**Kick-off: giant animatronic scorpion**

A start-up is opening outdoor insect trails and wants a giant animatronic scorpion as the main exhibit. It stands in one place and moves when visitors arrive. The first trail opens this season, so early figures must go in front of the public soon, and we will learn from them. Plan for 12 a year.

**Presence.** At least 3.5 m long and 1.8 m high, on eight legs, with the tail over its back. Moving, it must stay within a plot of 5 by 3.6 m and under a 2.5 m canopy.

**Motion.** The tail sways through at least 15° and nods through at least 14°. Both arms swing, and both pincers open and close, through at least 20°. The mouth works through at least 15°. The mouth makes at least 20 cycles a minute, the rest 5 to 9. The legs may stand still. A visitor within 5 m of the front starts the show, with sound.

**Site.** It stands outdoors in rain all season. Anchored and stopped, it must survive gusts of 25 m/s. A fence keeps visitors out of reach. If a link in a drive breaks, neither tail nor arm may fall or swing free.

**Power.** Supply is 110 or 220 V AC, 50 or 60 Hz; the rating is 600 W. Only extra-low voltage may enter the figure. The attendant has a dry, shaded post beside it and needs a stop control there. Nothing may restart by itself after a stop or power cut.

**Handling.** Everything delivered weighs at most 350 kg. It is pushed by hand across a level yard, then lifted by crane with four 4 m slings on to a plinth that takes M12 anchors.

**Service.** Any drive can be changed on site without cutting the skin itself.

# The design

**What the animal weighs on its own joints**

I start with the limbs, because a 4 m scorpion is mostly overhang. I allow 30 kg for the tail and 25 kg for each arm with its claw. An arm's weight sits about 0.85 m from the shoulder, so each shoulder carries 25 × 9.81 × 0.85 = 210 N m, day and night. The part of the tail that nods hangs forward of its pin by some 70 N m.

A gust of 25 m/s presses with 390 Pa. From the front, a claw shows 0.23 m² at 0.9 m from the shoulder and the arm 0.17 m² at 0.45 m. With a drag factor of 0.6 for rounded shapes, that tries to turn the arm with about 70 N m.

**Standing on thin legs**

Should the legs carry the body? Trunk, tail and arms come to about 155 kg, or 190 N on each of eight legs. The hind ankle is 1.76 m out from its socket, so with feet free to slide the moment is 335 N m. A 26.9 × 2 mm tube, which is what fits inside a slim leg, would see 370 MPa; mild steel yields at 235. So the legs are scenery. Each has a bent core screwed into a socket under the belly, and its ankle rests on a peg or stay from the base.

Two posts of 40 mm square tube carry the body, between the legs. They hold a spine of two 42.4 × 3.2 mm rails, side by side. The worst bending is at the front post with both arms forward: 50 kg about 1 m ahead is 490 N m, or about 70 MPa in the two rails. The rungs cross the rails at mid height, where a hole costs little strength. Hoops of 8 mm rod on the rungs give the skin its seat. A moulded structural shell would also work, but it would need local steel at every pivot anyway, and early changes would mean new shell tools. A welded frame can be changed with a saw.

The base is a polygon of 40 mm tube, 1.81 m long and about 2.8 m wide, so that short pegs reach the ankles of the first three pairs of legs; two long stays run back to the hind pair. A trolley that wide would be awkward in a yard, so the trolley is a separate 2.2 × 1.26 m frame on four 250 kg castors with brakes, and the base only rests on it. Sleeves through the base's end bars take the M12 anchors. A side gust on about 3 m² at 1 m height overturns with 1.2 kN m, which is 0.65 kN shared by two anchors 1.8 m away from the other pair.

**Seven motions without a position sensor**

There are seven axes: tail sway, tail nod, two shoulders, two pincers and the mouth. Air cylinders need a compressor beside the public. A motor directly on each pivot must reverse at every stroke and needs sensors and end stops. I let a worm gearmotor turn one way and rock a lever through a crank and push rod. The steel then sets the travel, the worm holds the pose, and one park contact per motor brings the limbs back into step.

| Axis | Crank / lever, mm | Travel | Rated torque at the limb |
|---|---|---|---|
| Sway | 40 / 228 | 20° | 34 N m |
| Nod | 30 / 213 | 16° | 43 N m |
| Shoulder | 35 / 166 | 24° | 28 N m |
| Pincer | 20 / 90 | 26° | 27 N m |
| Mouth | 20 / 113 | 20° | 56 N m |

The torques are for mid stroke, where the crank has least leverage. Six motors give 6 N m at 7.4 turns a minute; the mouth's gives 10 N m at 24.7. Sway and shoulders have upright axes, so they fight friction, inertia and wind but no weight. A finger of about 2 kg at 0.25 m needs 5 N m.

The nod is the hard one. Its 70 N m would ask 70 × 30/213 = 9.9 N m of a crank rated at 6. A tension spring 55 mm behind the pin pulls 1,160 N at mid stroke and takes 64 N m, which leaves under 1 N m at the crank.

The shoulder rod is 15 mm shorter than the symmetrical length. That moves the stroke to 7° back and 17.5° forward, because behind the arm stands the first leg.

These motors bear only 120 N across the shaft, while a pincer's rod pulls 6/0.020 = 300 N. So each crank runs in its own 6003 ball bearing, in an aluminium housing centred on the motor's nose. The crank's hub has a broached D bore, since a set screw alone would work loose.

Sway and shoulders turn on 25 mm shafts in two flanged ball units 148 mm apart. The arm's 210 N m becomes 1.4 kN at each unit, which is light for that size: its static rating is about 7.8 kN. The arm's core, 33.7 × 4 mm in S355, sees about 85 MPa at the root. Nod, fingers and mouth turn on pins in bronze bushes. Steel tabs stand a few degrees beyond the levers of sway, nod and shoulders, and catch the limb if a rod or the spring lets go.

**A skin that moves and sheds rain**

Hand-carved foam would give the first figure soonest, but every joint except the mouth is a ball in a cup with 4 mm of gap, and I don't trust twelve carvings a year to keep that. I choose self-skinning foam, moulded in colour. The price is 23 foam moulds before the first figure is complete. Limbs split into halves that close round the steel; legs are foamed on their cores. Slack neoprene sleeves, 1.5 mm thick, cross the joints. At nod and fingers they are cemented to both sides. At sway and shoulders, where the cup opens downward, a lip wipes the ball. Two 16 mm drains empty the belly.

Steel follows from quantity: tube and rod are sawn or bent, plates laser-cut, most of it MIG-welded and painted; shafts and pins are turned in C45 and zinc-plated. Only the cranks' D bores need a special tool, a broach.

**Power and cable**

Mains stops at a box at the attendant's post. A 24 V, 25 A supply feeds a contactor and a board with a fuse, a switch and a current shunt for each motor. The latching stop drops the contactor, as does a switch on the fence's gate, and only the start button closes it again. One 25-core cable runs to the base, then to a junction box under the back, and seven branches follow the steel with a slack bow at each moving shoulder and at the tail. Speaker and infrared sensor sit on the base's front bar.

**Building and opening it**

The skeleton is welded first, with the ankle pegs last, each tacked in its own leg core so that every leg fits. Then come tail, arms and mouth with their drives, then flanks, back, legs, hatches and limb skins. The upper bearing of each shaft is locked last, so that errors in the welded bracket don't load the balls. A hatch in the carapace reaches the head's three drives, one at the rear the sway, and one on the tail the nod's motor. The right half of each palm comes off for the pincer drives. All lie in a bead of sealant that is slit and renewed.

**Against the memo**

- Size: met. It is 4.15 m long (at least 3.5), or 4.4 m with arms forward (plot 5); 3.2 m over the feet (plot 3.6); 2.13 m high (at least 1.8), or 2.2 m with the tail up (canopy 2.5). The heights count from the ground with a 225 mm plinth. The feet hang down outside the base, so the plinth must be about that high and no larger than the base.
- Travel and speed: met by geometry and rated motor speed. In the table's order, the travels asked for are 15, 14, 20, 20 and 15°. The mouth makes 24.7 cycles a minute (at least 20), the rest 7.4 (5 to 9). Friction of the wiping lips is to be tested.
- Start at 5 m: met. The sensor sits about 1.1 m behind the claw tips, or 1.3 m with the arms forward, so it must reach 5 + 1.3 = 6.3 m. One rated for 6 m would leave only 4.7 m; this one is rated for 8 m. The board also triggers the sound player.
- Gust: missed on paper, and to be tested. The shoulder crank sees 70 × 35/166 = 15 N m, and the gearbox bears 34. But the rod then pulls 70/0.166 = 420 N, and as much can bear on a gearbox shaft good for 120. Each crank needs a second bearing, in a longer housing. That moves the motors 10 mm out, and the nod's has only some 3 mm to the foam, so the skin there must be hollowed deeper. It also leaves the motors' shafts short of the cranks' set screws, so another way to hold the cranks along the shafts must be worked out.
- Broken link: missed in part. The tabs stop tail and arms just past their normal travel, but inside it a loose arm can still swing. The tabs' strength is to be tested. Sway, nod and shoulders need dampers between limb and bracket, so that in ordinary wind a loose limb can only creep; their size and place, and the torque they cost, must be worked out. A damper that takes half of the shoulder's 28 N m during the show gives way to a gust's 70 N m at five times that speed, so the tabs must then bear the blow.
- Power: met. Running takes about 230 W on the 24 V side. If every motor peaked at once, that would be 590 W at 24 V, and with the supply's losses more than 600 W at the plug. So the board starts the motors one by one and holds them to 18 A together. With 0.7 A for player, fan and contactor, and a supply taken as 85% efficient, that is 18.7 × 24/0.85 = 530 W at the plug. The supply takes 110 and 220 V, and rectifies 50 and 60 Hz alike.
- Extra-low voltage, stop and restart: met. Nothing above 24 V DC goes from the box to the figure, and after a stop or power cut the contactor stays open until start is pressed.
- Mass: to be tested. The estimate is 265 kg, and it may come out nearer 300. Either is under 350; weigh the first.
- Rolling and lifting: to be tested. The hind toes clear the ground by under 20 mm, so level, even ground only. All four castors have brakes, or a gust could roll it into someone. Even braked, it may be moved or left on the trolley outdoors only in calm weather: a gust of 25 m/s pushes with 1.2 kN, and locked iron wheels grip with about 0.3 × 265 × 9.81 = 780 N. The crane's slings go to the two rear lugs on the base and the outer two in front; the figure's balance and the slings' distance from the skin must be worked out before the first lift.
- Rain: to be tested. The motors are IP30 and depend on the skin, so sleeve life matters most.
- Drive changes: to be tested. Every drive has an opening, but the sway, shoulder and pincer motors sit behind their plates and must come out past the edge. The nod motor's screws face away from its hatch, so the right half of that tail segment, which only sealant and the sleeves hold, must come off too.
- Cost: not costed.
- First figures this season: not shown. The moulds, second crank bearings, dampers and shoulder clutches come first, so I need the mould maker's dates and the trail's opening day.

Some weak spots stay open. There is no slip clutch: about 110 N sideways at a claw's tip overloads the shoulder gearbox, so the fence is part of the design. Staff can push that hard too, so a clutch for the shoulders must be worked out. The pincers have no guard either. So the fence's gate has a switch in the stop circuit, and nobody comes within reach while they move. It is delivered loose, with its cable from the attendant's box, and is screwed to the gate on site. Cutting a pincer's motor when it meets resistance wouldn't be enough: near the end of its stroke it squeezes hard on little current, and the worm then holds what it has caught. If the spring breaks, the nod motor works above its rating until someone notices, at 9.9 N m instead of 6; the board must be set to cut it when, once started, it draws more than its rated 1 A. The rod pulls about 36 mm beyond the crank's bearing, so the gearbox still has to hold the crank upright; that load can be as large as the rod's pull and pass the 120 N. The second bearing must take it, and wear there is still to be tested. The arm passes the first leg by only about 20 mm, which I want measured on the first figure.

The model that follows has no second crank bearings, dampers or shoulder clutches yet. I don't release it without them.

design.py (build123d, millimetres) builds the pieces and their assembly, and ends with product, the parts list, where each made piece names the folder of its shop programs. Its other words: bodies: what moves as one, the first standing still; joins: how the copies of a body hold; joints: a tree, each at 0 in the pose drawn; loops: pins that close a linkage; springs: their two ends; cables: drawn only; order: each copy with the way it comes from, and how far; show: about six seconds of the product at work; beside: lies by the product; slings: cloth or cord fast to two bodies; yearly: how many are made in a year; spec: the ratings, loads, sizes and flows of such a product; drives: what moves each axis; tools: tool points with their payload. Part 1 of 4:

FILE: design.py
"""Giant animatronic scorpion: foam skin on a welded skeleton, seven crank drives, base, trolley and control box."""
import math
from bisect import bisect
from collections import defaultdict, namedtuple
from functools import cache

from build123d import *

# x runs toward the head and y to the animal's left.

LEFT, RIGHT = SIDES = (1, -1)

# Stock: square tubes are (side, wall), round tubes (diameter, wall)
STEEL, STRONG_STEEL = "mild steel S235", "structural steel S355"
TROLLEY_TUBE, BASE_TUBE, PILLAR_TUBE = (50, 2), (40, 2), (25, 2)
SPINE_TUBE, CORE_TUBE, LEG_TUBE = (42.4, 3.2), (33.7, 4), (26.9, 2)
RUNG_TUBE, SOCKET_TUBE, ANCHOR_TUBE = (21.3, 2), (33.7, 3), (20, 3)
PLATE, LEVER_PLATE, PAD_PLATE = 5, 8, 10
HOOP_ROD, RING_ROD, FORK_ROD, STAY_ROD, HIND_STAY_ROD = 8, 6, 10, 12, 18
SPINE_BEND, TAIL_BEND, ARM_BEND, LEG_BEND, ROD_BEND = 130, 100, 70, 55, 20
WASHER = 1.6  # ISO 7089 M8
CLEARANCE = {3: 3.4, 4: 4.5, 5: 5.5, 6: 6.6, 8: 9, 10: 11, 12: 13, 14: 15}

# Trolley
TROLLEY_L, TROLLEY_W, TROLLEY_TOP, TROLLEY_CROSS_X = 2200, 1260, 225, 350
CASTER_WHEEL, CASTER_TREAD, CASTER_TRAIL, CASTER_PLATE, CASTER_PITCH = 140, 42, 40, 100, 74
CASTER_HEIGHT = TROLLEY_TOP - TROLLEY_TUBE[0] - PAD_PLATE

# Base: corners of the rim's centre line on the left side
BASE_RIM = [(-770, 1140), (-290, 1366), (350, 1326), (1000, 1016)]
BASE_TOP = TROLLEY_TOP + BASE_TUBE[0]
RUNNER_Y, ANCHOR_Y, REAR_LUG_Y, LASHING_Y = 250, 900, 420, 240  # the lugs under the shoulders only take lashings
FRONT_LUG_Y = 600  # slings of 4 m pass between arm and first leg
POST_X, POST_TOP = (BASE_RIM[0][0], 680), (610, 500)
STRUT_FOOT, STRUT_LEAN = 110, 32
PEG_LENGTH, PEG_POINT, PEG_PLAY, TIE_X = 110, 3, 2, (-50, POST_X[1])
BASE_SOCKET, SOCKET_PLATE_SIZE, SOCKET_PITCH, COUPLING, COUPLING_UP = (60, 60, 56), (80, 100), 76, (32, 12), 34
SENSOR_Y, SENSOR_PITCH, SENSOR_UP, SPEAKER = 620, 115, 100, 100

# Spine
RAIL_Y, RAIL_Z = (BASE_TUBE[0] + SPINE_TUBE[0]) / 2, 500 - SPINE_TUBE[0] / 2
RAIL_FRONT, RAIL_KNEE, RAIL_REAR, RAIL_RISE = 1070, -420, -1430, 15
# Hoops: width, height, height of the centre above the rails, places along x
HOOPS = {"Rump": (490, 350, 30, [-1090]), "Belly": (550, 305, 30, [-880, -660, -310]),
         "Chest": (460, 320, 42, [-110, 80, 420]), "Head": (440, 300, 77, [875])}
HOOP_CORNER, STRINGER_Y, SIDE_STRINGER_UP, WELD_SET = 108, 105, 25, 0.03
BIG_RING, SMALL_RING, WIDE_RING, RUNG_HOLE = 190, 110, 270, 22
STERNUM_X, STERNUM_W, STERNUM_TOP, HANGER_X = 250, 350, 393, 290
SOCKET_Y, SOCKET_LENGTH, LEG_BOLT_AT, COXA, COXA_FROM = 190, 85, 58, 90, 35
JUNCTION_X, JUNCTION_BOX, JUNCTION_PITCH = HANGER_X, (110, 110, 55), 126

# Pivots
TAIL_PIVOT, TAIL_BALL = (-1480, 860), 195
TAIL_LEAN, TAIL_DROP, TAIL_LINK, NOD_BALL = 34, 8, 500, 112
SHOULDER, SHOULDER_BALL, ARM_SWEEP, ARM_RISE, ARM_LENGTH = (1030, 190, 558), 130, 10, 16, 960
ARM_ROOT, WRIST_LENGTH, WRIST, WRIST_SEAT = 105, 340, 176, (135, 200)
ARM_WAY = (106, 20, 200)  # a cone along the arm at mid stroke, steep enough to draw from the flank's mould: radius, radius, length
FINGER_PIVOT, FINGER_BALL, FINGER_DROOP = (1690, 645), 112, 22.5
MOUTH_PIVOT, FANG_Y, FANG_ROD = (1200, 545), 46, 135
SKIN_GAP = 4
HUB, HUB_LENGTH, HUB_GAP, SHAFT, COLLAR, UPPER_JOURNAL = 45, 100, 3, 25, 35, 41
BRIDGE_Z = HUB_LENGTH + 2 * HUB_GAP
UNIT_PITCH, UNIT_LENGTH, UNIT_WIDTH, UNIT_FLANGE, UNIT_BOSS, UNIT_HEIGHT, UNIT_RECESS = 99, 130, 68, 16, 27, 35.8, 1.7  # UCFL205
UNIT_RING, RING_SCREW, RING_SCREW_Z, RING_SCREWS_AT = 34, 6, 30.8, (30, 150)
SPACER_LENGTH = UNIT_RECESS + PLATE + HUB_GAP
SHAFT_LENGTH = HUB_LENGTH + HUB_GAP + PLATE + UNIT_HEIGHT - 2
TAIL_PILLARS, HEAD_WEB_X, CROSS_WEB_W = (80, 62), (-22, 50), 300
NOD_PIN, NOD_BUSH, NOD_HUB_LENGTH, CHEEK_LENGTH, CHEEK_BACK, CHEEK_FRONT = 20, 25, 44, 285, 108, -88
STUD, STUD_BUSH, KNUCKLE, KNUCKLE_NOSE = 12, 16, 25, 37.5
BUSH_FLANGE, END_PLAY, BUSH_PRESS, SLIP = 2, 1, 0.06, 0.1  # pressing a bush in takes half of its slip
KNUCKLE_MID = CORE_TUBE[0] / 2
CHEEK_GAP, KNUCKLE_GAP = NOD_HUB_LENGTH + 2 * BUSH_FLANGE + END_PLAY, CORE_TUBE[0]
KNUCKLE_LENGTH, PIN_OVER = KNUCKLE_GAP - 2 * BUSH_FLANGE - END_PLAY, PLATE + 0.5
SPRING_ARM, SPRING_SPAN, SPRING_COIL, SPRING_WIRE, SLEEVE_D = 55, 262, 40, 6.5, 13
SPRING_PLUG, SPRING_TAKE_UP, SPRING_TANG = 18, 20, (18, 26, 10)  # the tang: reach, width, thickness

# Drives. lever_at: where the lever points as drawn; off_mid: how far that is from mid stroke;
# hand: the side of the lever on which the crank lies; motor_at: turn of the motor; eye: thread of the rod ends;
# short: what the rod lacks of the crank's distance, which shifts the whole stroke toward the crank
Linkage = namedtuple("Linkage", "crank lever rod lever_at off_mid hand motor_at eye short", defaults=(0,))
LINKAGES = {"Sway": Linkage(40, 228, 125, 0, 0, 1, 90, 10),
            "Nod": Linkage(30, 213, 110, -72, 0, 1, 214, 10),
            "Shoulder": Linkage(35, 166, 135, 120, 0, 1, -90, 10, 15),  # the arm swings further forward than back, clear of the first leg
            "Finger": Linkage(20, 90, 270, 180 - FINGER_DROOP, -7.5, -1, -90, 8),
            "Mouth": Linkage(20, 113, 270, 90, 0, 1, -90, 8)}
MOTOR_PCD, MOTOR_SHAFT, MOTOR_FLAT, MOTOR_SHAFT_LENGTH, MOTOR_CAN, MOTOR_REACH = 50.8, 10, 8.5, 33, 63, 136
MOTOR_NOSE, MOTOR_NOSE_LENGTH, MOTOR_FLAT_LENGTH = 19, 10, 28
HOUSING, HOUSING_LENGTH, HOUSING_RELIEF, CRANK_WINDOW = 68, 21, (30, 12), 37
CRANK_BEARING = (17, 35, 10)  # 6003, in an H7 seat
CRANK_HUB, CRANK_SPIGOT, LEVER_Z, SET_SCREW_Z = 22, 16, 10, 3.5
RodEnd = namedtuple("RodEnd", "eye width ball ball_width reach shank depth washer bolt nut")
ROD_ENDS = {10: RodEnd(28, 10.5, 19, 14, 43, 15, 20, 2, 30, 5), 8: RodEnd(24, 9, 16, 12, 36, 12.5, 16, WASHER, 25, 4)}  # ISO 12240-4, series K
CATCH_AT, CATCH_BEYOND, NOD_CATCH_TURN = 115, 14, -2.5
LEAD_BEND = 22  # the nod motor's lead turns back under the upper tail's ball

# Control box
BOX_AT, BOX_TURN, BOX_L, BOX_W, BOX_H, BOX_SHEET, BOX_BEND, BOX_FOOT = (-2200, -1203), -54, 305, 215, 150, 1.5, 2, (20, 6)
BOARD, BOARD_HOLES, BOARD_AT, BOARD_STANDOFF = (170, 110, 2), (160, 100), (20, 80), 10
SUPPLY, SUPPLY_HOLES, SUPPLY_THREAD, SUPPLY_AT = (225, 124, 41), (150, 50), 3, (-20, -15)  # LRS-600 case
WALL_UNITS_Z, FAN_X, FAN, FAN_PITCH = 87, 90, (80, 25), 71.5  # standard 80 mm fan
PLAYER_X, CONTACTOR_X, WALL_PITCH = -128, 24, 75
PLAYER, CONTACTOR = (34, 62, 45), (38, 56, 48)

# Skin. A row is (x, z, depth, width, heading): one section across the limb's line.
TRUNK_ROWS = [(-1390, 815, 410, 455, -34), (-1284, 768, 425, 520, -26), (-1050, 672, 432, 630, -20), (-820, 594, 416, 685, -13),
              (-620, 558, 402, 700, -7), (-430, 541, 398, 700, -4), (-240, 527, 406, 670, -2), (-50, 521, 416, 600, 0),
              (150, 524, 420, 560, 0), (450, 532, 425, 555, 0), (700, 543, 420, 550, 0), (860, 555, 400, 540, 0),
              (980, 583, 342, 500, 0), (1090, 598, 305, 440, 0), (1200, 598, 265, 350, 0), (1262, 590, 205, 260, 0), (1292, 585, 100, 140, 0)]
TERGITES, BROW = [TAIL_PIVOT[0], *(row[0] for row in TRUNK_ROWS[1:9])], TRUNK_ROWS[10][0]
FOLD_AT, FOLD_SCALLOP, FOLD_DEPTH, PLATE_LIP = 102, 8, 12, 28
BACK_SEAM = [(-1560, 1150), (-1490, 965), (-1310, 822), (-1074, 722), (-817, 637), (-492, 583), (-130, 568), (300, 590), (800, 620), (1400, 630)]
DRAINS_X, DRAIN = (HOOPS["Belly"][3][-1], 180), 16  # at the lowest point of the belly and in its level floor
BALL_CREASE, HATCH_CREASE, HATCH_INSET = (*TAIL_PIVOT, -48), (*TRUNK_ROWS[2][:2], TRUNK_ROWS[2][4]), 4  # the rear hatch is the last two plates of the back
FRONT_HATCH, TAIL_HATCH, HATCH_CORNER = (175, 1000, -175, 175), (80, 280, -92, 28), 30  # from and to, along and across
MOTOR_DROP = 13  # what a shoulder motor is lowered to leave its deck
# A chain node is (u, v, neck, first, middle, last, bow): a joint, and the diameters and the bow of the segment that follows it.
TAIL_CHAIN = [(-1791, 1712, 190, 285, 335, 270, 42), (-1441, 1962, 200, 258, 275, 236, 42), (-1090, 1941, 190)]
TAIL_FIRST, TAIL_SECOND = (356, 385, 345, 8), (300, 345, 325, 10)
TAIL_CORE = [(-1450, 1985), (-1095, 1965), (-925, 1770), (-810, 1570)]
TAIL_CORE_KNEE, KEELS, FLUTE, STING_HEADING = 1745, 6, 0.16, -24
STING_ROWS = [(-1072, 1932, 205, 200, -28), (-1048, 1916, 215, 210, -33), (-1022, 1893, 186, 182, -39), (-1000, 1868, 255, 245, -45),
              (-970, 1815, 355, 335, -52), (-926, 1745, 390, 365, -58), (-872, 1650, 330, 310, -62), (-808, 1552, 215, 205, -58),
              (-750, 1478, 118, 112, -50), (-685, 1425, 78, 74, -36), (-620, 1397, 52, 50, -16), (-575, 1390, 24, 24, -6)]
STING_HOLLOW = [(85, -125), (122, -80), (135, -15), (BIG_RING / 2, -12), (BIG_RING / 2, 12), (135, 15), (112, 100), (75, 170)]  # radius, place along the core
ARM_CHAIN = [(85, 0, 176, 186, 190, 176, 0), (270, 0, 160, 200, 222, 205, 0), (470, 0, 168, 184, 190, 184, 0), (545, 0, 176)]
FOREARM_ROWS = [(560, 0, 205, 222, 0), (595, 0, 222, 250, 0), (690, 0, 215, 240, 0), (790, 0, 218, 262, 0), (875, -2, 218, 305, 6),
                (955, 12, 232, 312, 35), (995, 72, 212, 262, 65)]
PALM_ROWS = [(1312, 950, 70, 50, 0), (1334, 948, 300, 210, 0), (1390, 940, 495, 345, 0), (1480, 932, 620, 418, 0), (1600, 926, 678, 440, 0),
             (1715, 932, 632, 395, 0), (1800, 972, 505, 305, 0), (1860, 1050, 345, 215, 4), (1925, 1118, 215, 160, 12),
             (2010, 1160, 150, 115, 22), (2075, 1205, 92, 72, 36), (2112, 1258, 26, 24, 55)]
PALM_HOLLOW = [(1445, 935, 500, 322, 0), (1490, 932, 560, 354, 0), (1600, 926, 612, 374, 0), (1715, 932, 560, 326, 0), (1780, 958, 450, 255, 0)]
PALM_ROOM = (1405, 1790, 420)  # from x, to x, height
THUMB_FOOT, THUMB_ROD = (1385, 1495), [(1560, 1100), (1900, 1125), (2050, 1185)]
FINGER_ROWS = [(1790, 612, 208, 200, -12), (1900, 595, 184, 170, 2), (2010, 612, 146, 135, 20), (2095, 655, 100, 95, 40),
               (2150, 712, 58, 56, 58), (2172, 756, 18, 18, 66)]
FINGER_ROD_REACH, FINGER_ROD_TIP = 180, [(2030, 612), (2125, 685)]
FANG_ROWS = [(66, 0, 66, 60, 0), (82, 0, 88, 80, 0), (115, 0, 96, 86, 0), (150, -6, 76, 70, -18), (176, -28, 44, 42, -48), (190, -64, 10, 10, -75)]
LINING_X, LINING_Z, LINING, LINING_HEM, LINING_SHEET = 1258, 552, (186, 120, 45), 12, 2  # the mouth: width, height, corner
# Slack skin over the joints: (radius, height above the pivot) along its inside, from hem to hem
SLEEVE_WALL, SLEEVE_BENDS = 1.5, {"sway": 20, "nod": 4, "shoulder": 4}  # 40 Shore A
SLEEVES = {"sway": [(187, 28), (186, 82), (164, 104), (172, 128)],
           "nod": [(116, -22.5), (134, -22.5), (134, -11), (112, -7), (112, 1), (116, 7)],
           "shoulder": [(99, 83.5), (94, 89.5), (91, 100), (93, 136)]}
WEB_HEADING = -10
WEB_ROWS = [(1745, 632, 252, 234, -6), (1790, 626, 274, 226, -3), (1812, 625, 280, 220, -2), (1824, 616, 250, 206, -2), (1835, 614, 252, 212, -2),
            (1845, 605, 220, 196, -2), (1855, 603, 220, 202, -2), (1862, 599, 196, 183, -2), (1876, 597, 192, 178, -1)]  # the wrinkled skin round each finger's root
# Legs: x of the socket's mouth, its bearing from straight ahead, the lean of the leg's plane, and the chain in that plane
LEGS = {"First": (634, 68, 0, [(135, -95, 60, 128, 148, 138, 0), (342, 284, 132, 148, 156, 142, 0), (685, 269, 112, 126, 116, 100, 0),
                               (853, 45, 84, 92, 84, 70, 0), (972, -141, 56, 58, 62, 70, 0), (1040, -262, 46)]),
        "Second": (504, 97, 3, [(140, -105, 60, 132, 144, 138, 0), (347, 406, 134, 146, 150, 156, 0), (756, 346, 126, 144, 114, 104, 0),
                                (1056, 30, 84, 96, 94, 80, 0), (1221, -133, 60, 66, 72, 78, 0), (1355, -250, 48)]),
        "Third": (354, 118, -4, [(165, -115, 60, 136, 146, 136, 0), (347, 411, 130, 136, 136, 140, 0), (910, 406, 118, 132, 116, 110, 0),
                                 (1200, 80, 88, 98, 88, 82, 0), (1435, -146, 62, 66, 68, 78, 0), (1546, -299, 50)]),
        "Hind": (272, 145, -4, [(255, -115, 64, 146, 152, 132, 0), (554, 457, 124, 128, 130, 140, 0), (1101, 447, 124, 140, 116, 116, 0),
                                (1520, 72, 80, 106, 92, 86, 0), (1798, -167, 70, 74, 68, 80, 0), (1906, -363, 52)])}
TOE_LENGTH, TOE_ROOT, TOE_SPREAD = 58, 25, 14
TEETH, TOOTH = [(1905, 660, 95), (1975, 655, 105), (2040, 660, 120)], (56, 60)
EYES, EYE_BALL = (1130, 48, 740), 22
ORANGE, CHITIN, BACK_COLOUR = "#f26a22 plastic", "#332f31 plastic", "#57494a plastic"
BLACK_PAINT, PALE_PAINT = "black paint", "#dcbfa6 paint"


def polar(length, angle):
    return Vector(length * math.cos(math.radians(angle)), length * math.sin(math.radians(angle)))


def heading(a, b):
    return math.degrees(math.atan2(b[1] - a[1], b[0] - a[0]))


def xy(point):
    return point.X, point.Y


def rail_z(x):
    return RAIL_Z + max(RAIL_KNEE - x, 0) * math.tan(math.radians(RAIL_RISE))


# Places that follow from the sizes. SIDE is the side view: its x and y are the product's x and z.
SIDE = Plane.XZ.location
TAIL_HEADING = 90 + TAIL_LEAN
NECK_HEADING, ROOT_HEADING = 90 + TAIL_LEAN / 2, TAIL_HEADING + 4
TAIL_ROOT = Vector(TAIL_PIVOT) - Vector(HUB / 2, TAIL_DROP)
NOD_PIVOT = TAIL_ROOT + polar(TAIL_LINK, TAIL_HEADING)
TAIL_PATH = [NOD_PIVOT + Vector(0, HUB / 2), Vector(NOD_PIVOT.X, TAIL_CORE_KNEE), *map(Vector, TAIL_CORE)]
TAIL_RINGS = [(1, 0.5, BIG_RING), (0, 0.62, BIG_RING), (2, 0.5, SMALL_RING), (4, 0.12, BIG_RING)]  # straight of the core, share of it, diameter
ARM_RINGS = (800, 600, 330)
HOOP_STATIONS = sorted((x, rail_z(x) + up, w, h, name) for name, (w, h, up, places) in HOOPS.items() for x in places)


def arm_plane(side):
    """Through the shoulder, x along the arm, y forward. side is +1 on the left and -1 on the right."""
    level, up = xy(polar(1, ARM_RISE))
    along = polar(level, side * (90 - ARM_SWEEP)) + Vector(0, 0, up)
    return Plane((SHOULDER[0], side * SHOULDER[1], SHOULDER[2]), along, along.cross(Vector(1, 0, 0)))


ELBOW = arm_plane(1).from_local_coords((ARM_LENGTH, 0, 0))
WRIST_WAY = Vector(arm_plane(1).x_dir.X, arm_plane(1).y_dir.X)
PALM_MID = ELBOW.Z - CORE_TUBE[0] / 2 - RING_ROD + WIDE_RING / 2 + WELD_SET
THUMB_Z = ELBOW.Z + (CORE_TUBE[0] + LEG_TUBE[0]) / 2
THUMB_PATH = [*((x, THUMB_Z) for x in THUMB_FOOT), *THUMB_ROD]
FINGER_PATH = [*(Vector(FINGER_PIVOT) + polar(r, -FINGER_DROOP) for r in (KNUCKLE_NOSE, FINGER_ROD_REACH)), *FINGER_ROD_TIP]


def leg_plane(leg, side, leaning=True):
    """At the mouth of the leg's socket, x outward, y up."""
    x, bearing, lean, _ = LEGS[leg]
    out = polar(1, side * bearing)
    across = out.cross(Vector(0, 0, 1)).rotate(Axis((0, 0, 0), out), -side * lean * leaning)
    return Plane((x, side * SOCKET_Y, STERNUM_TOP + SOCKET_TUBE[0] / 2), out, across)


def peg_rod(leg):
    return HIND_STAY_ROD if leg == "Hind" else STAY_ROD


def peg_tip(leg):
    """Where the peg from the base meets the centre line of the leg's core, in the leg's plane."""
    plane, chain = leg_plane(leg, 1), LEGS[leg][3]
    v = (BASE_TOP + peg_rod(leg) / 2 - plane.origin.Z) / plane.y_dir.Z
    (u0, v0), (u1, v1) = chain[3][:2], chain[4][:2]
    return Vector(u0 + (u1 - u0) * (v - v0) / (v1 - v0), v)


def leg_path(leg):
    """The core: out of the socket, up the thigh and through the joints to just below the ankle."""
    foot, hip, *joints, ankle = [Vector(node[:2]) for node in LEGS[leg][3][:-1]]
    return [Vector(-SOCKET_LENGTH, 0), foot + (hip - foot) * (foot.Y / (foot.Y - hip.Y)), hip, *joints,
            peg_tip(leg) + (ankle - joints[-1]).normalized() * 35]


def along(point, way):
    """A frame at the point whose z runs that way."""
    return Plane(Vector(point), z_dir=Vector(way)).location


def arm_ring_place(side, reach):
    return arm_plane(side).location * Plane((reach, 0, 0), (0, 0, 1), (1, 0, 0)).location


def tail_ring_place(straight, share):
    a, b = TAIL_PATH[straight:straight + 2]
    return Plane(a + (b - a) * share, (0, 0, 1), b - a).location


# ---------------------------------------------------------------- Skin
# At each joint a ball turns in a cup, and a slack sleeve of neoprene, cemented to both, carries the skin across and keeps the rain out.
# At the shoulders and the tail's root, whose cups open downward, it is cemented to the limb alone, and its lip is stretched over the ball and wipes it.
FROM_FLOOR = (Align.CENTER, Align.CENTER, Align.MIN)
HANGING = (Align.CENTER, Align.CENTER, Align.MAX)
KEELED = range(0, 181, 360 // KEELS)


def row_at(rows, share):
    """The row at that share of the way, on curves through the given rows that never overshoot them."""
    spans = [math.dist((*a[:2], a[2] / 2), (*b[:2], b[2] / 2)) for a, b in zip(rows, rows[1:])]
    rates = [[(v - u) / h for u, v in zip(a, b)] for a, b, h in zip(rows, rows[1:], spans)]
    slopes = [rates[0], *([2 * p * q / (p + q) if p * q > 0 else 0 for p, q in zip(a, b)] for a, b in zip(rates, rates[1:])), rates[-1]]
    s, k = share * sum(spans), 0
    while k < len(spans) - 1 and s > spans[k]:
        s, k = s - spans[k], k + 1
    t, h = s / spans[k], spans[k]
    return [(1 + 2 * t) * (1 - t) ** 2 * a + t * (1 - t) ** 2 * h * p + t * t * (3 - 2 * t) * b + t * t * (t - 1) * h * q
            for a, b, p, q in zip(rows[k], rows[k + 1], slopes[k], slopes[k + 1])]


def stations(degree):
    """Shares from 0 to 1 that crowd toward the ends, so that a curve through them doesn't ripple."""
    return [(1 - math.cos(math.pi * k / degree)) / 2 for k in range(degree + 1)]


def poles(points):
    """Control points of the Bezier curve that passes through the points at their stations."""
    at, steps, basis, out = stations(len(points) - 1), list(points), [1], [points[0]]
    for k in range(1, len(points)):
        steps = [(b - a) / (at[i + k] - at[i]) for i, (a, b) in enumerate(zip(steps, steps[1:]))]
        basis = [(j * basis[j - 1] * (1 - at[k - 1]) - (k - j) * basis[j % k] * at[k - 1]) / k for j in range(k + 1)]
        out = [(out[j - 1] * j + out[j % k] * (k - j)) / k + steps[0] * basis[j] for j in range(k + 1)]
    return out


def skin_point(row, angle, relief, fullness):
    u, v, depth, width, way = row
    (c, s), power = xy(polar(1, angle)), fullness(row) if fullness else 2
    full = (abs(c) ** power + abs(s) ** power) ** (-1 / power)
    proud = relief(row, angle) if relief else 0
    return Vector(u, v, (width / 2 + proud) * full * s) + polar((depth / 2 + proud) * full * c, way + 90)


def lofted(rows, creases=(), ridges=lambda row: (0, 180), relief=None, fullness=None, whole=False, degrees=(10, 6)):
    """The half above XY of a body through the rows, or the whole of it: one smooth face from crease to crease and from ridge to ridge.
    creases: numbers of rows; ridges(row): angles round the section; relief(row, angle): what stands proud of the plain section."""
    stops, skin, seams, ends = [0, *creases, len(rows) - 1], [], [], ([], [])
    for a, b in zip(stops, stops[1:]):
        sections = [rows[a], *(row_at(rows[a:b + 1], t) for t in stations(degrees[0])[1:-1]), rows[b]]
        bands = []
        for k in range(len(ridges(rows[0])) - 1):
            across = [poles([skin_point(row, ridges(row)[k] * (1 - t) + ridges(row)[k + 1] * t, relief, fullness) for t in stations(degrees[1])]) for row in sections]
            bands.append([poles(line) for line in zip(*across)])
        skin += [Face.make_bezier_surface(band) for band in bands]
        seams += [Edge.make_bezier(*bands[0][0]), Edge.make_bezier(*bands[-1][-1])]
        for end, at_end in ((0, a == 0), (-1, b == stops[-1])):
            ends[end].extend(Edge.make_bezier(*(line[end] for line in band)) for band in bands if at_end)
    if whole:
        return Solid(Shell([*skin, *(face.mirror(Plane.XY) for face in skin), *(Face(Wire([*end, *(e.mirror(Plane.XY) for e in end)])) for end in ends)]))
    chords = [Edge.make_line(end[0] @ 0, end[-1] @ 1) for end in ends]
    return Solid(Shell([*skin, Face(Wire([*seams, *chords])), *(Face(Wire([*end, chord])) for end, chord in zip(ends, chords))]))


def chain_creases(rows, first=0):
    """A segment of a chain has six rows."""
    return [k for k in range(first, len(rows) - 1, 6) if k]


def jointed(chain, start=None, end=None):
    """Rows for a chain of swollen segments, with a crease at each node."""
    ways = [heading(a, b) for a, b in zip(chain, chain[1:])]
    creases = [ways[0] if start is None else start, *((a + b) / 2 for a, b in zip(ways, ways[1:])), ways[-1] if end is None else end]
    rows = []
    for k, (a, b) in enumerate(zip(chain, chain[1:])):
        neck, first, middle, last, bow = a[2:]
        length, way = math.dist(a[:2], b[:2]), ways[k]
        rise, fall = (min(0.55 * d, 0.24 * length) for d in (first, last))
        lean_in, lean_out = creases[k] - way, creases[k + 1] - way
        for s, d, lean in ((0, neck, lean_in), (0.3 * rise, neck + 0.6 * (first - neck), 0.75 * lean_in), (rise, first, 0.25 * lean_in), (length / 2, middle, 0),
                           (length - fall, last, 0.25 * lean_out), (length - 0.3 * fall, b[2] + 0.6 * (last - b[2]), 0.75 * lean_out)):
            centre = Vector(a[:2]) + polar(s, way) + polar(bow * math.sin(math.pi * s / length), way + 90)
            rows.append((*xy(centre), d, d, way + lean))
    return [*rows, (*chain[-1][:3], chain[-1][2], creases[-1])]


def ball_rows(centre, radius, way, shares):
    """Rows that lie on a ball, at these shares of its radius from the centre."""
    return [(*xy(Vector(centre) + polar(radius * t, way)), *[2 * radius * math.sqrt(1 - t * t)] * 2, way) for t in shares]


def keels(row, angle):
    """Six ridges with hollow flutes between them, which fade out toward the creases."""
    fade = min(max((row[2] - 205) / 45, 0), 1) * min(max(math.dist(row[:2], xy(NOD_PIVOT)) / 50 - 1, 0), 1)
    fade *= math.sin(math.pi / 2 * min(max((math.dist(row[:2], TAIL_PIVOT) - SLEEVES["sway"][-1][1]) / 70, 0), 1)) ** 2
    return -FLUTE * row[2] / 2 * fade * abs(math.sin(math.radians(angle * KEELS / 2)))


def arm_keels(row, angle):
    return -FLUTE * row[3] / 2 * min(max((row[3] - 190) / 60, 0), 0.8) * abs(math.sin(math.radians(angle * KEELS / 2)))


def tergite_share(x):
    """How far x lies along its body segment, from 0 at the rear to 1; None outside the segments."""
    k = bisect(TERGITES, x)
    return (x - TERGITES[k - 1]) / (TERGITES[k] - TERGITES[k - 1]) if 0 < k < len(TERGITES) else None


def swell(row):
    share = tergite_share(row[0])
    return 0 if share is None else 4 * share * (1 - share)


def flank_ridges(row):
    """The scalloped fold along the flank, and the lip above it."""
    fold = FOLD_AT + FOLD_SCALLOP * swell(row)
    return 0, fold - 7, fold, 180


def flank_ribs(row, angle):
    """Each segment swells above the fold, which fades out toward tail and legs."""
    fade = max(min((row[0] - TERGITES[0]) / (TERGITES[1] - TERGITES[0]), (TERGITES[-1] - row[0]) / (TERGITES[-1] - TERGITES[-2]), 1), 0)
    _, lip, fold, _ = flank_ridges(row)
    crest = 2 + 10 * swell(row)
    if angle <= lip:
        proud = crest * (angle / lip) ** 4 - 22 * (angle / lip) ** 2 * (1 - (angle / lip) ** 4)
    elif angle <= fold:
        proud = crest - (crest + FOLD_DEPTH) * ((angle - lip) / (fold - lip)) ** 2
    else:
        below = (180 - angle) / (180 - fold)
        proud = 45 * swell(row) * below ** 2 * (1 - below) - FOLD_DEPTH * below ** 6
    return proud * fade * (2 - fade)


def back_plates(row, angle):
    """Each plate rises to a lip at its rear edge, and so does the carapace."""
    share, sunk = tergite_share(row[0]), 12 * math.cos(math.radians(angle)) ** 2
    if share is not None:
        fade = min((row[0] - TERGITES[0]) / (TERGITES[1] - TERGITES[0]), 1)
        return (PLATE_LIP * (1 - (1 - share) ** 8) * (1 - share ** 2) - sunk) * fade
    if row[0] < TERGITES[1]:
        return 0
    share = min((row[0] - TERGITES[-1]) / (BROW - TERGITES[-1]), 1)
    return (0.6 * PLATE_LIP * (1 - (1 - share) ** 14) - sunk) * (1 - share ** 2) ** 2


def trunk_fullness(row):
    """Round at the tail's ball, fuller along the body."""
    return 2 + 0.5 * min(max((row[0] - TAIL_PIVOT[0]) / 300, 0), 1)


def trunk(ridges, relief, whole=False):
    rows = [*ball_rows(TAIL_PIVOT, TAIL_BALL, TAIL_HEADING - 180, (-0.95, -0.85, -0.65, -0.35)), *ball_rows(TAIL_PIVOT, TAIL_BALL, BALL_CREASE[2], (0,)), *TRUNK_ROWS]
    return lofted(rows, [k for k, row in enumerate(rows) if row[0] in (*TERGITES, BROW)], ridges, relief, trunk_fullness, whole, (9, 7))


def bore(point, way, diameter, length):
    return Solid.make_cylinder(diameter / 2, length, Plane(along(point, way) * Rot(Z=35)))


def ball(centre, radius, pole=(0.6, 0.8, 0)):
    return Solid.make_sphere(radius, Plane(Vector(centre), (0, 0, -1), pole))


def bent(points, section, radius):
    """Rod (a diameter) or tube (diameter, wall) bent through the points."""
    diameter, wall = section if isinstance(section, tuple) else (section, 0)
    points = [Vector(p) for p in points]
    with BuildPart() as part:
        with BuildLine() as line:
            FilletPolyline(*points, radius=radius)
        with BuildSketch(Plane(points[0], z_dir=points[1] - points[0])):
            Circle(diameter / 2)
            if wall:
                Circle(diameter / 2 - wall, mode=Mode.SUBTRACT)
        sweep(path=line.wire())
    return part.part


def prism(corners, width, plane=Plane.XY):
    with BuildPart() as part:
        with BuildSketch(plane):
            Polygon(*corners, align=None)
        extrude(amount=width / 2, both=True)
    return part.part


def hollowed(form, rooms):
    with BuildPart() as part:
        add(form)
        for room in rooms:
            add(room, mode=Mode.SUBTRACT)
    return part.part


@cache
def skin_half(name, hand):
    """The half of a skin on one side of its plane, hollowed for the steel."""
    form, rooms = HALVED[name]
    return hollowed(form(), rooms()) if hand == RIGHT else mirror(skin_half(name, RIGHT), about=Plane.XY)


def crease_line(x, z, way, ahead):
    """Foot and top of a line up through the back, this far ahead of a crease."""
    foot = Vector(x, z) + polar(ahead, way)
    return [foot, foot + polar(600, way + 90)]


@cache
def above_seam():
    """All that lies above the seam between the back and the flanks; the tail's ball belongs to the flanks."""
    foot, top = crease_line(*BALL_CREASE, HATCH_INSET)
    with BuildPart() as part:
        with BuildSketch():
            with BuildLine():
                Spline(*BACK_SEAM)
                Polyline(BACK_SEAM[-1], (BACK_SEAM[-1][0], 1400), (BACK_SEAM[0][0], 1400), BACK_SEAM[0])
            make_face()
            Polygon(foot, top, (top.X, 1500), (foot.X - 200, 1500), (foot.X - 200, foot.Y), align=None, mode=Mode.SUBTRACT)
        extrude(amount=500, both=True)
    return part.part


@cache
def trunk_room():
    """The room that the hoops hold open."""
    sections = [(-1470, 865, 230, 250), (-1300, 785, 410, 350), *(s[:4] for s in HOOP_STATIONS), (980, 590, 400, 260), (1100, 595, 330, 220), (1240, 595, 150, 180)]
    with BuildPart() as part:
        for x, z, width, height in sections:
            with BuildSketch(Plane((x, z, 0), (0, 0, 1), (1, 0, 0))):
                RectangleRounded(width, height, min(HOOP_CORNER, 0.42 * min(width, height)))
        loft(ruled=True)
    return part.part


def shoulder_ball(side, radius):
    return ball(Plane.XZ.to_local_coords(arm_plane(side).origin), radius, (1, 0, 0))


def shoulder_rooms(side):
    middle = sum(stroke(shoulder_linkage(side))) / 2
    at, way = map(Plane.XZ.to_local_coords, (arm_plane(side).origin, arm_plane(side).x_dir.rotate(Axis.Z, middle)))
    return [shoulder_ball(side, SHOULDER_BALL - 20), Solid.make_cone(*ARM_WAY, Plane(along(at, way) * Rot(Z=90)))]


@cache
def flank_form():
    body, back = trunk(flank_ridges, flank_ribs), above_seam()
    with BuildPart() as part:
        add(body)
        add(shoulder_ball(RIGHT, SHOULDER_BALL))
        add(back, mode=Mode.SUBTRACT)
    return part.part


def opening(plane, u0, u1, v0, v1, depth, corner=HATCH_CORNER):
    with BuildPart() as part:
        with BuildSketch(plane), Locations(((u0 + u1) / 2, (v0 + v1) / 2)):
            RectangleRounded(u1 - u0, v1 - v0, corner)
        extrude(amount=depth)
    return part.part


def hatch_block(name):
    """The rear hatch lies over the sway drive; the front one over the junction box, the leg screws and the head's three drives;
    the tail's over the nod motor, on the left."""
    if name == "rear":
        return prism([*crease_line(*HATCH_CREASE, -HATCH_INSET), *crease_line(*BALL_CREASE, -HATCH_INSET)[::-1]], 900)
    if name == "front":
        return opening(Plane((0, RAIL_Z, 0), (1, 0, 0), (0, 1, 0)), *FRONT_HATCH, 400)
    return opening(Plane(NOD_PIVOT + Vector(0, 0, -1), polar(-1, TAIL_HEADING), (0, 0, -1)), *TAIL_HATCH, 300)


def mouth_room(x, depth, inset=0):
    width, height, corner = LINING
    return opening(Plane((x, LINING_Z, 0), (0, 0, -1), (1, 0, 0)), inset - width / 2, width / 2 - inset, inset - height / 2, height / 2 - inset, depth, corner - inset)


SOCKET_AXES = [Axis(*map(Plane.XZ.to_local_coords, (plane.origin, plane.x_dir))) for plane in (leg_plane(leg, RIGHT) for leg in LEGS)]


def flank_rooms():
    """The trunk's room, the ways for tail, mouth, rails, motors, drains, posts, struts, cable and leg sockets, and last the seats of the legs."""
    crank = linkage_points(LINKAGES["Shoulder"])[0]
    can = Vector(SHOULDER[0] + crank.X - 30, HEAD_DECK_Z - PLATE - HOUSING_LENGTH - MOTOR_DEPTH - MOTOR_DROP, SHOULDER[1] - crank.Y + MOTOR_CAN / 2)
    rooms = [trunk_room(), *shoulder_rooms(RIGHT), ball(TAIL_PIVOT, TAIL_BALL - 40), bore(TAIL_ROOT, polar(1, TAIL_HEADING), 150, 300),
             mouth_room(LINING_X, 120), mouth_room(MOUTH_PIVOT[0] + 25, 60, LINING_HEM), bore(can, (-1, 0), MOTOR_CAN + 3, MOTOR_REACH)]
    rooms += [bore((RAIL_FRONT, RAIL_Z, RAIL_Y), (-1, 0), SPINE_TUBE[0] + 2, 150), *(bore((x, BASE_TOP), (0, 1), DRAIN, 150) for x in DRAINS_X)]
    post, foot = BASE_TUBE[0] + 2, STRUT_FOOT + BASE_TUBE[0] / 2 + STAY_ROD
    for x, cable_way in zip(POST_X, (24, 0)):
        rooms.append(Solid.make_box(post + cable_way, 200, post, Plane((x - post / 2, BASE_TOP, -post / 2))))
        rooms.append(prism([(-foot, 0), (foot, 0), (0, foot / math.tan(math.radians(STRUT_LEAN)))], STAY_ROD + 2, Plane((x, BASE_TOP, 0), (0, 0, -1), (1, 0, 0))))
    floors = [(axis.position + axis.direction * (COXA_FROM - 1), axis.direction) for axis in SOCKET_AXES]
    return [*rooms, *(bore(at, -way, SOCKET_TUBE[0] + 6, 64) for at, way in floors), *(bore(at, way, COXA + 1, 400) for at, way in floors)]


@cache
def back_form():
    body, back = trunk(lambda row: (0, 105, 180), back_plates, whole=True), above_seam()
    with BuildPart() as part:
        add(body)
        for side in (1, -1):
            add(shoulder_ball(side, SHOULDER_BALL))
            add(ball((EYES[0], EYES[2], side * EYES[1]), EYE_BALL, (1, 0, 0)))  # eyes
        add(back, mode=Mode.INTERSECT)
    return part.part


def back_rooms():
    return [trunk_room(), *shoulder_rooms(1), *shoulder_rooms(-1), ball(TAIL_PIVOT, TAIL_BALL - 40)]


def make_back():
    return hollowed(back_form(), [*back_rooms(), hatch_block("rear"), hatch_block("front")])


def hatch(name):
    skin = skin_half("tail root", LEFT) if name == "tail" else hollowed(back_form(), back_rooms())
    block = hatch_block(name)
    with BuildPart() as part:
        add(skin)
        add(block, mode=Mode.INTERSECT)
    return part.part


@cache
def tail_root_form():
    """The first raised segment: it sways over the trunk's ball, and cups the ball of the upper tail."""
    low, high = Vector(TAIL_PIVOT) + polar(105, ROOT_HEADING), NOD_PIVOT - polar(24, NECK_HEADING)
    return lofted(jointed([(*xy(low), 330, *TAIL_FIRST), (*xy(high), 256)], ROOT_HEADING, NECK_HEADING), (), lambda row: KEELED, keels, degrees=(10, 4))


def tail_root_rooms():
    with BuildPart() as room:
        with BuildSketch(Plane(NOD_PIVOT, polar(-1, TAIL_HEADING), polar(1, TAIL_LEAN))):
            Polygon((0, 0), (0, 70), (125, 125), (200, WIDE_RING / 2), (295, WIDE_RING / 2), (320, 120), (400, 120), (400, 0), align=None)
        revolve(axis=Axis(NOD_PIVOT, polar(1, TAIL_HEADING)))
    return [ball(TAIL_PIVOT, TAIL_BALL + SKIN_GAP, polar(1, TAIL_LEAN)), ball(NOD_PIVOT, NOD_BALL + SKIN_GAP, polar(1, NECK_HEADING)), room.part]


@cache
def tail_form():
    rows = ball_rows(NOD_PIVOT, NOD_BALL, NECK_HEADING, (-0.5, -0.3, -0.12)) + jointed([(*xy(NOD_PIVOT), 2 * NOD_BALL, *TAIL_SECOND), *TAIL_CHAIN], NECK_HEADING, STING_HEADING)
    return lofted(rows, chain_creases(rows, 3), lambda row: KEELED, keels, degrees=(10, 4))


def tail_rooms():
    """Room for the core, its rings and the spring."""
    return [bent(TAIL_PATH[:-1], SMALL_RING, TAIL_BEND), bore(NOD_PIVOT - polar(70, NECK_HEADING), polar(1, NECK_HEADING), 168, 165),
            bore(NOD_PIVOT + Vector(0, 62), (0, 1), BIG_RING, 280), tail_ring_place(*TAIL_RINGS[0][:2]) * bore((0, 0, -60), (0, 0, 1), BIG_RING, 120)]


@cache
def sting_form():
    return lofted([(*TAIL_CHAIN[-1], TAIL_CHAIN[-1][2], STING_HEADING), *STING_ROWS], [3], degrees=(12, 6))


def sting_rooms():
    with BuildPart() as room:
        with BuildSketch(Plane.XZ):
            Polygon((0, STING_HOLLOW[0][1]), *STING_HOLLOW, (0, STING_HOLLOW[-1][1]), align=None)
        revolve()
    return [bent(TAIL_PATH[2:], CORE_TUBE[0], TAIL_BEND), tail_ring_place(*TAIL_RINGS[3][:2]) * Rot(Z=180) * room.part]


@cache
def arm_form():
    rows = jointed(ARM_CHAIN)
    wrist = [(*xy(Vector(ARM_LENGTH, 0) + WRIST_WAY * s), WRIST, WRIST, heading((0, 0), xy(WRIST_WAY))) for s in WRIST_SEAT]
    return lofted([*rows, *FOREARM_ROWS, *wrist], [*chain_creases(rows), len(rows) - 1, len(rows) + len(FOREARM_ROWS)], lambda row: KEELED, arm_keels, degrees=(12, 4))


def arm_rooms():
    elbow = Vector(ARM_LENGTH, 0)
    return [ball((0, 0), SHOULDER_BALL + SKIN_GAP, (0, 1, 0)), bent([(0, 0), elbow, elbow + WRIST_WAY * WRIST_LENGTH], SMALL_RING, ARM_BEND)]


@cache
def palm_form():
    return lofted(PALM_ROWS, degrees=(12, 6))


def palm_rooms():
    start, end, height = PALM_ROOM
    with BuildPart() as room:
        for x, shrink in ((start, 1), (end - 90, 1), (end, 0.8)):
            with BuildSketch(Plane((x, PALM_MID, 0), (0, 1, 0), (1, 0, 0))):
                SlotOverall(height * shrink, (WIDE_RING - RING_ROD) * shrink)
        loft(ruled=True)
    return [room.part, web_form(whole=True), knuckle_way(),
            bore((ELBOW.X, ELBOW.Z), (1, 0), WRIST, WRIST_SEAT[1]), bore((ELBOW.X, ELBOW.Z), (1, 0), SMALL_RING, start + 10 - ELBOW.X),
            bent(THUMB_PATH[2:], LEG_TUBE[0] - 1, LEG_BEND), lofted(PALM_HOLLOW, whole=True, degrees=(6, 6))]


def knuckle_way():
    """For the plates, the lever and the rod."""
    x, z = FINGER_PIVOT
    return prism([(x - 125, z - 12), (x + 20, z - 12), (x + 70, z + 220), (x - 190, z + 220)], 96)


@cache
def web_form(inset=0, whole=False):
    """The finger's sleeve lines the palm's cup, which is cut back for the whole stroke, and runs on in wrinkles to its cuff."""
    rows = ball_rows(FINGER_PIVOT, FINGER_BALL + SKIN_GAP + SLEEVE_WALL - inset, WEB_HEADING, (-0.98, -0.85, -0.6, -0.3, 0))
    rows += [(x, z, depth - 2 * inset, width - 2 * inset, way) for x, z, depth, width, way in WEB_ROWS]
    if inset:
        rows[-1] = (*xy(Vector(rows[-1][:2]) + polar(1, rows[-1][4])), *rows[-1][2:])
    return lofted(rows, range(len(rows) - len(WEB_ROWS) - 1, len(rows) - 1, 2), whole=whole, degrees=(6, 6))


def web_rooms():
    return [web_form(SLEEVE_WALL, whole=True), knuckle_way()]


def sleeve(name, solid=False):
    """Half of a joint's sleeve, on the +y side of its axis z; solid: the room inside it."""
    line = SLEEVES[name]
    with BuildPart() as part:
        with BuildSketch(Plane.XZ):
            with BuildLine():
                FilletPolyline(*line, radius=SLEEVE_BENDS[name])
                if solid:
                    Polyline(line[-1], (0, line[-1][1]), (0, line[0][1]), line[0])
                else:
                    offset(amount=SLEEVE_WALL, side=Side.RIGHT)
            make_face()
        revolve(revolution_arc=180)
    return part.part


def make_mouth_lining():
    """Shuts the head behind the fangs and stretches with their prongs."""
    with BuildPart() as part:
        with BuildSketch():
            RectangleRounded(*LINING)
            with Locations(*((s * FANG_Y, MOUTH_PIVOT[1] - LINING_Z) for s in SIDES)):
                Circle(FORK_ROD / 2, mode=Mode.SUBTRACT)
        extrude(amount=LINING_SHEET)
    return part.part


@cache
def finger_form():
    finger = lofted([*ball_rows(FINGER_PIVOT, FINGER_BALL, -FINGER_DROOP, (-0.96, -0.85, -0.6, -0.3, 0)), *FINGER_ROWS], [4], degrees=(8, 6))
    with BuildPart() as part:
        add(finger)
        with Locations(*(Plane((x, z, 0), (0, 0, -1), polar(1, way)) for x, z, way in TEETH)):
            Cone(TOOTH[0] / 2, 4, TOOTH[1], align=FROM_FLOOR)
        split(bisect_by=Plane.XY)
    return part.part


def finger_rooms():
    pivot = Vector(FINGER_PIVOT)
    slot = [pivot + polar(r, a) for r, a in ((52, -60), (52, 20), (140, 52), (170, 115), (140, 178), (45, 235))]
    return [prism(slot, 90), bent(FINGER_PATH, RUNG_TUBE[0] - 1, LEG_BEND)]


@cache
def fang_form():
    return lofted(FANG_ROWS, whole=True)


def make_fang():
    form = fang_form()
    with BuildPart() as part:
        add(form)
        add(bore((0, 0), (1, 0), FORK_ROD, FANG_ROD), mode=Mode.SUBTRACT)
    return part.part


@cache
def leg_form(leg):
    """Thigh, three long segments and a foot with two toes; the coxa is a sleeve that goes into the flank."""
    chain = LEGS[leg][3]
    limb = lofted(jointed(chain), chain_creases(jointed(chain)), lambda row: KEELED, whole=True, degrees=(10, 4))
    way = polar(1, heading(chain[-2], chain[-1]))
    with BuildPart() as part:
        add(limb)
        add(bore((COXA_FROM, 0), (1, 0), COXA, leg_path(leg)[1].X - COXA_FROM))
        with Locations(*(along(Vector(*chain[-1][:2], s * TOE_SPREAD) - way * 26, way + Vector(0, 0, s * 0.16)) for s in (1, -1))):
            Cone(TOE_ROOT / 2, 3, TOE_LENGTH, align=FROM_FLOOR)
    return part.part


def peg_way(leg):
    return bore(peg_tip(leg), (-1, 0), peg_rod(leg) + 0.5, 130)


def leg_skin(leg):
    form, core = leg_form(leg), bent(leg_path(leg), LEG_TUBE[0], LEG_BEND)
    with BuildPart() as part:
        add(form)
        add(core, mode=Mode.SUBTRACT)
        add(peg_way(leg), mode=Mode.SUBTRACT)
    return part.part


HALVED = {"flank": (flank_form, flank_rooms), "tail root": (tail_root_form, tail_root_rooms), "tail": (tail_form, tail_rooms),
          "sting": (sting_form, sting_rooms), "arm": (arm_form, arm_rooms), "palm": (palm_form, palm_rooms), "finger": (finger_form, finger_rooms),
          "web": (web_form, web_rooms)}


# ---------------------------------------------------------------- Ways to build steel pieces
# A sawn piece lies along x from 0; kind is box, tube, round or rect. A hole's fit is "plain", "tap", "ream" or "sink" (countersunk).
LEAD_IN, LONG_LEAD = 0.5, 1
Sawn = namedtuple("Sawn", "kind size length mitres holes", defaults=((0, 0), ()))
Drilled = namedtuple("Drilled", "at way d depth fit", defaults=("plain",))
Bent = namedtuple("Bent", "points section radius holes lead", defaults=((), 0))  # lead: chamfer at both ends
Flat = namedtuple("Flat", "corners radius thickness windows holes", defaults=((), ()))  # windows: (x, y, diameter)
Turned = namedtuple("Turned", "steps bore thread holes lead mouth", defaults=(0, 0, (), LEAD_IN, LEAD_IN))  # steps: (diameter, length) from z = 0 up
UP, DOWN, FORWARD, BACK = Vector(0, 0, 1), Vector(0, 0, -1), Vector(1, 0, 0), Vector(-1, 0, 0)
PITCH = {3: 0.5, 4: 0.7, 5: 0.8, 6: 1, 8: 1.25, 10: 1.5, 12: 1.75, 14: 2}


def hole_cutter(hole):
    """A reamed or countersunk hole has a lead-in at its mouth."""
    r, lead = hole.d / 2, {"ream": LEAD_IN, "sink": LONG_LEAD}.get(hole.fit, 0)
    with BuildPart() as part:
        with BuildSketch(Plane.XZ):
            Polygon((0, 0), (r + lead, 0), *[(r, lead)] * bool(lead), (r, hole.depth), (0, hole.depth), align=None)
        revolve()
    return along(hole.at, hole.way) * part.part


def sawn(cut):
    reach = 60
    start, end = (reach * math.tan(math.radians(m)) for m in cut.mitres)
    cutters = [hole_cutter(hole) for hole in cut.holes]
    with BuildPart() as part:
        with BuildSketch(Plane.YZ.offset(-2 * reach)):
            if cut.kind == "rect":
                Rectangle(*cut.size)
            elif cut.kind == "round":
                Circle(cut.size / 2)
            elif cut.kind == "tube":
                Circle(cut.size[0] / 2)
                Circle(cut.size[0] / 2 - cut.size[1], mode=Mode.SUBTRACT)
            else:
                side, wall = cut.size
                RectangleRounded(side, side, 2 * wall)
                RectangleRounded(side - 2 * wall, side - 2 * wall, wall, mode=Mode.SUBTRACT)
        extrude(amount=cut.length + 4 * reach)
        with BuildSketch():
            Polygon((-start, -reach), (cut.length - end, -reach), (cut.length + end, reach), (start, reach), align=None)
        extrude(amount=reach, both=True, mode=Mode.INTERSECT)
        for cutter in cutters:
            add(cutter, mode=Mode.SUBTRACT)
    return part.part


def formed(rod):
    stock = bent(*rod[:3])
    with BuildPart() as part:
        add(stock)
        if rod.lead:
            chamfer([end.outer_wire().edge() for end in part.faces().filter_by(GeomType.PLANE)], rod.lead)
    return hollowed(part.part, [hole_cutter(hole) for hole in rod.holes])


def plate(flat):
    """A corner given as (x, y, 0) stays sharp, where the plate is welded on by its edge."""
    cutters = [hole_cutter(hole) for hole in flat.holes]
    with BuildPart() as part:
        with BuildSketch() as sketch:
            Polygon(*(corner[:2] for corner in flat.corners), align=None)
            fillet([v for v in sketch.vertices() if any(len(c) == 2 and math.dist(c, xy(v)) < 0.01 for c in flat.corners)], flat.radius)
            for x, y, d in flat.windows:
                with Locations((x, y)):
                    Circle(d / 2, mode=Mode.SUBTRACT)
        extrude(amount=flat.thickness, dir=UP)
        for cutter in cutters:
            add(cutter, mode=Mode.SUBTRACT)
    return part.part


def turned_outline(piece, relief=True):
    """(radius, z) up the outside, with a chamfer at the end of each step and a relief behind the thread."""
    points, z = [], 0
    for (d, length), (next_d, _) in zip(piece.steps, [*piece.steps[1:], (0, 0)]):
        lead = PITCH[d] * 0.8 if d == piece.thread else piece.lead
        if d == piece.thread and relief:
            root, width = thread_relief(d)
            points += [(root / 2, z), (root / 2, z + width), (d / 2, z + width)]
        elif z == 0 and next_d > d:
            points += [(d / 2 - lead, z), (d / 2, z + lead)]
        else:
            points.append((d / 2, z))
        z += length
        points += [(d / 2, z - lead), (d / 2 - lead, z)] if next_d < d else [(d / 2, z)]
    return points


def thread_relief(d):
    return d - 1.6 * PITCH[d], 3


def turned(piece):
    outline, cutters = turned_outline(piece), [hole_cutter(hole) for hole in piece.holes]
    top, r = outline[-1][1], piece.bore / 2
    with BuildPart() as part:
        with BuildSketch(Plane.XZ):
            Polygon((r, 0), *outline, *([(r + piece.mouth, top), (r, top - piece.mouth)] if r else [(0, top)]), align=None)
        revolve()
        for cutter in cutters:
            add(cutter, mode=Mode.SUBTRACT)
    return part.part


def oblong(x0, y0, x1, y1):
    return [(x0, y0), (x1, y0), (x1, y1), (x0, y1)]


def grid(dx, dy):
    return oblong(-dx / 2, -dy / 2, dx / 2, dy / 2)


def through(points, d, thickness, fit):
    return [Drilled((x, y, thickness), DOWN, d, thickness, fit) for x, y in points]


def square_tube(size, length, mitres=(0, 0), holes=()):
    """With a vent in one wall, since welding shuts both ends."""
    return Sawn("box", size, length, mitres, [Drilled((0.4 * length, size[0] / 2, 0), (0, -1, 0), 4, size[1] + 1), *holes])


# ---------------------------------------------------------------- Trolley and base
TROLLEY_SPAN = (TROLLEY_L - TROLLEY_TUBE[0], TROLLEY_W - TROLLEY_TUBE[0])

TROLLEY_RAIL, TROLLEY_END = (square_tube(TROLLEY_TUBE, span, (45, -45)) for span in TROLLEY_SPAN)
TROLLEY_KEEL = square_tube(TROLLEY_TUBE, TROLLEY_SPAN[0] - TROLLEY_TUBE[0])
TROLLEY_TIE = square_tube(TROLLEY_TUBE, TROLLEY_SPAN[1] / 2 - TROLLEY_TUBE[0])
CASTER_PAD = Flat(grid(CASTER_PLATE, CASTER_PLATE), 8, PAD_PLATE, (), through(grid(CASTER_PITCH, CASTER_PITCH), 8, PAD_PLATE, "tap"))
RIM = [*((x, -y) for x, y in BASE_RIM), *BASE_RIM[::-1]]


def rim_bar(k, anchors=False):
    """The bar from corner k to the next, mitred to its neighbours; the end bars take sleeves for M12 anchors in a plinth."""
    before, a, b, after = (RIM[(k + i) % len(RIM)] for i in (-1, 0, 1, 2))
    length, side = math.dist(a, b), BASE_TUBE[0]
    mitres = ((heading(a, b) - heading(before, a)) % 360 / 2, -((heading(b, after) - heading(a, b)) % 360) / 2)
    return square_tube(BASE_TUBE, length, mitres, [Drilled((length / 2 + s * ANCHOR_Y, 0, side / 2), DOWN, ANCHOR_TUBE[0] + 0.2, side) for s in SIDES if anchors])


BASE_REAR_SIDE, BASE_MIDDLE_SIDE, BASE_FRONT_SIDE = map(rim_bar, range(3))
BASE_FRONT_BAR, BASE_REAR_BAR = rim_bar(3, True), rim_bar(7, True)
BASE_RUNNER = square_tube(BASE_TUBE, BASE_RIM[-1][0] - BASE_RIM[0][0] - BASE_TUBE[0])
BASE_TIE = square_tube(BASE_TUBE, 2 * RUNNER_Y - BASE_TUBE[0])
REAR_POST, FRONT_POST = (Sawn("box", BASE_TUBE, top - BASE_TOP) for top in POST_TOP)
STRUT = Sawn("round", STAY_ROD, STRUT_FOOT / math.sin(math.radians(STRUT_LEAN)), (STRUT_LEAN, STRUT_LEAN - 90))
LIFTING_LUG = Flat([(-18, 0, 0), (18, 0, 0), (18, 44), (-18, 44)], 16, LEVER_PLATE, [(0, 25, 16)])
ANCHOR_SLEEVE = Sawn("tube", ANCHOR_TUBE, BASE_TUBE[0])  # bears the anchor's 21 kN at 130 MPa
SOCKET_HOLES = [(0, s * SOCKET_PITCH / 2) for s in SIDES]
SOCKET_PLATE = Flat(grid(*SOCKET_PLATE_SIZE), 8, PLATE, (), through(SOCKET_HOLES, 4, PLATE, "tap"))
STAY_BEND, STAY_END = (leg_plane("Hind", LEFT).from_local_coords(peg_tip("Hind") - Vector(back, 0)) for back in (PEG_LENGTH, 0))
ANKLE_STAY = Bent([(POST_X[0] + BASE_TUBE[0] / 2, STAY_BEND.Y), xy(STAY_BEND), xy(STAY_END)], HIND_STAY_ROD, 2 * ROD_BEND, lead=PEG_POINT)
SPEAKER_HOLES = [(x, y + SENSOR_UP) for x, y in grid(SPEAKER - 16, SPEAKER - 16)]
SENSOR_HOLES = [(-SENSOR_PITCH + s * 32, SENSOR_UP) for s in SIDES]
SENSOR_PLATE = Flat(oblong(-SENSOR_PITCH - 45, 8, 60, SENSOR_UP + 60), 8, PLATE, [(0, SENSOR_UP, 16), (-SENSOR_PITCH, SENSOR_UP, 16)],
                    through(SPEAKER_HOLES + SENSOR_HOLES, 4, PLATE, "tap"))

# ---------------------------------------------------------------- Skeleton
SPINE_RAIL = Bent([(x, rail_z(x)) for x in (RAIL_FRONT, RAIL_KNEE, RAIL_REAR)], SPINE_TUBE, SPINE_BEND,
                  [Drilled((x, rail_z(x), SPINE_TUBE[0] / 2), DOWN, RUNG_HOLE, SPINE_TUBE[0]) for x, *_ in HOOP_STATIONS])
RUNG_DROP = (RUNG_HOLE - RUNG_TUBE[0]) / 2  # a rung lies on the floor of its hole


def hoop(name):
    """Its ends are butt-welded at the top."""
    x, y = ((size - HOOP_ROD) / 2 for size in HOOPS[name][:2])
    return Bent([(0.5, y), (x, y), (x, -y), (-x, -y), (-x, y), (-0.5, y)], HOOP_ROD, HOOP_CORNER - HOOP_ROD / 2)


def rung(name):
    """It passes through both rails and ends inside its hoop."""
    width, height, up, _ = HOOPS[name]
    inner, into_corner = HOOP_CORNER - HOOP_ROD, max(up + RUNG_DROP + RUNG_TUBE[0] / 2 - height / 2 + HOOP_CORNER, 0)
    return Sawn("tube", RUNG_TUBE, width - 2 * HOOP_CORNER + 2 * math.sqrt(inner ** 2 - into_corner ** 2))


def stringer(up):
    """Along the outside of all hoops, at their top (1) or bottom (-1)."""
    line = [(x, z + up * (height - HOOP_ROD) / 2) for x, z, _, height, _ in HOOP_STATIONS]
    ways, points = [heading(a, b) for a, b in zip(line, line[1:])], []
    for crossing, before, after in zip(line, ways[:1] + ways, ways + ways[-1:]):
        corner = math.copysign(ROD_BEND / math.cos(math.radians(before - after) / 2) - ROD_BEND, before - after)
        points.append(Vector(crossing) + polar(up * ((HOOP_ROD + RING_ROD) / 2 - WELD_SET) + corner, (before + after) / 2 + 90))
    for end, inner in ((0, 1), (-1, -2)):
        points[end] += (points[end] - points[inner]).normalized() * 10
    return Bent(points, RING_ROD, ROD_BEND)


RUMP_HOOP, BELLY_HOOP, CHEST_HOOP, HEAD_HOOP = map(hoop, HOOPS)
RUMP_RUNG, BELLY_RUNG, CHEST_RUNG, HEAD_RUNG = map(rung, HOOPS)
BACK_STRINGER, BELLY_STRINGER = stringer(1), stringer(-1)
SIDE_STRINGER_ENDS = [(x, rail_z(x) + SIDE_STRINGER_UP) for x in HOOPS["Belly"][3][::2]]
SIDE_STRINGER = Sawn("round", RING_ROD, round(math.dist(*SIDE_STRINGER_ENDS)) + 20)
BIG_SPOKE, SMALL_SPOKE = (Sawn("round", RING_ROD, d - 2 * RING_ROD - 0.2) for d in (BIG_RING, SMALL_RING))
STERNUM = Flat(oblong(STERNUM_X, -STERNUM_W / 2, POST_X[1] - BASE_TUBE[0] / 2, STERNUM_W / 2), 10, LEVER_PLATE, [(395, 0, 150), (565, 0, 150)],
               through([xy(leg_plane(leg, side).from_local_coords((-LEG_BOLT_AT, 0, 0))) for leg in LEGS for side in SIDES], 8, LEVER_PLATE, "tap"))
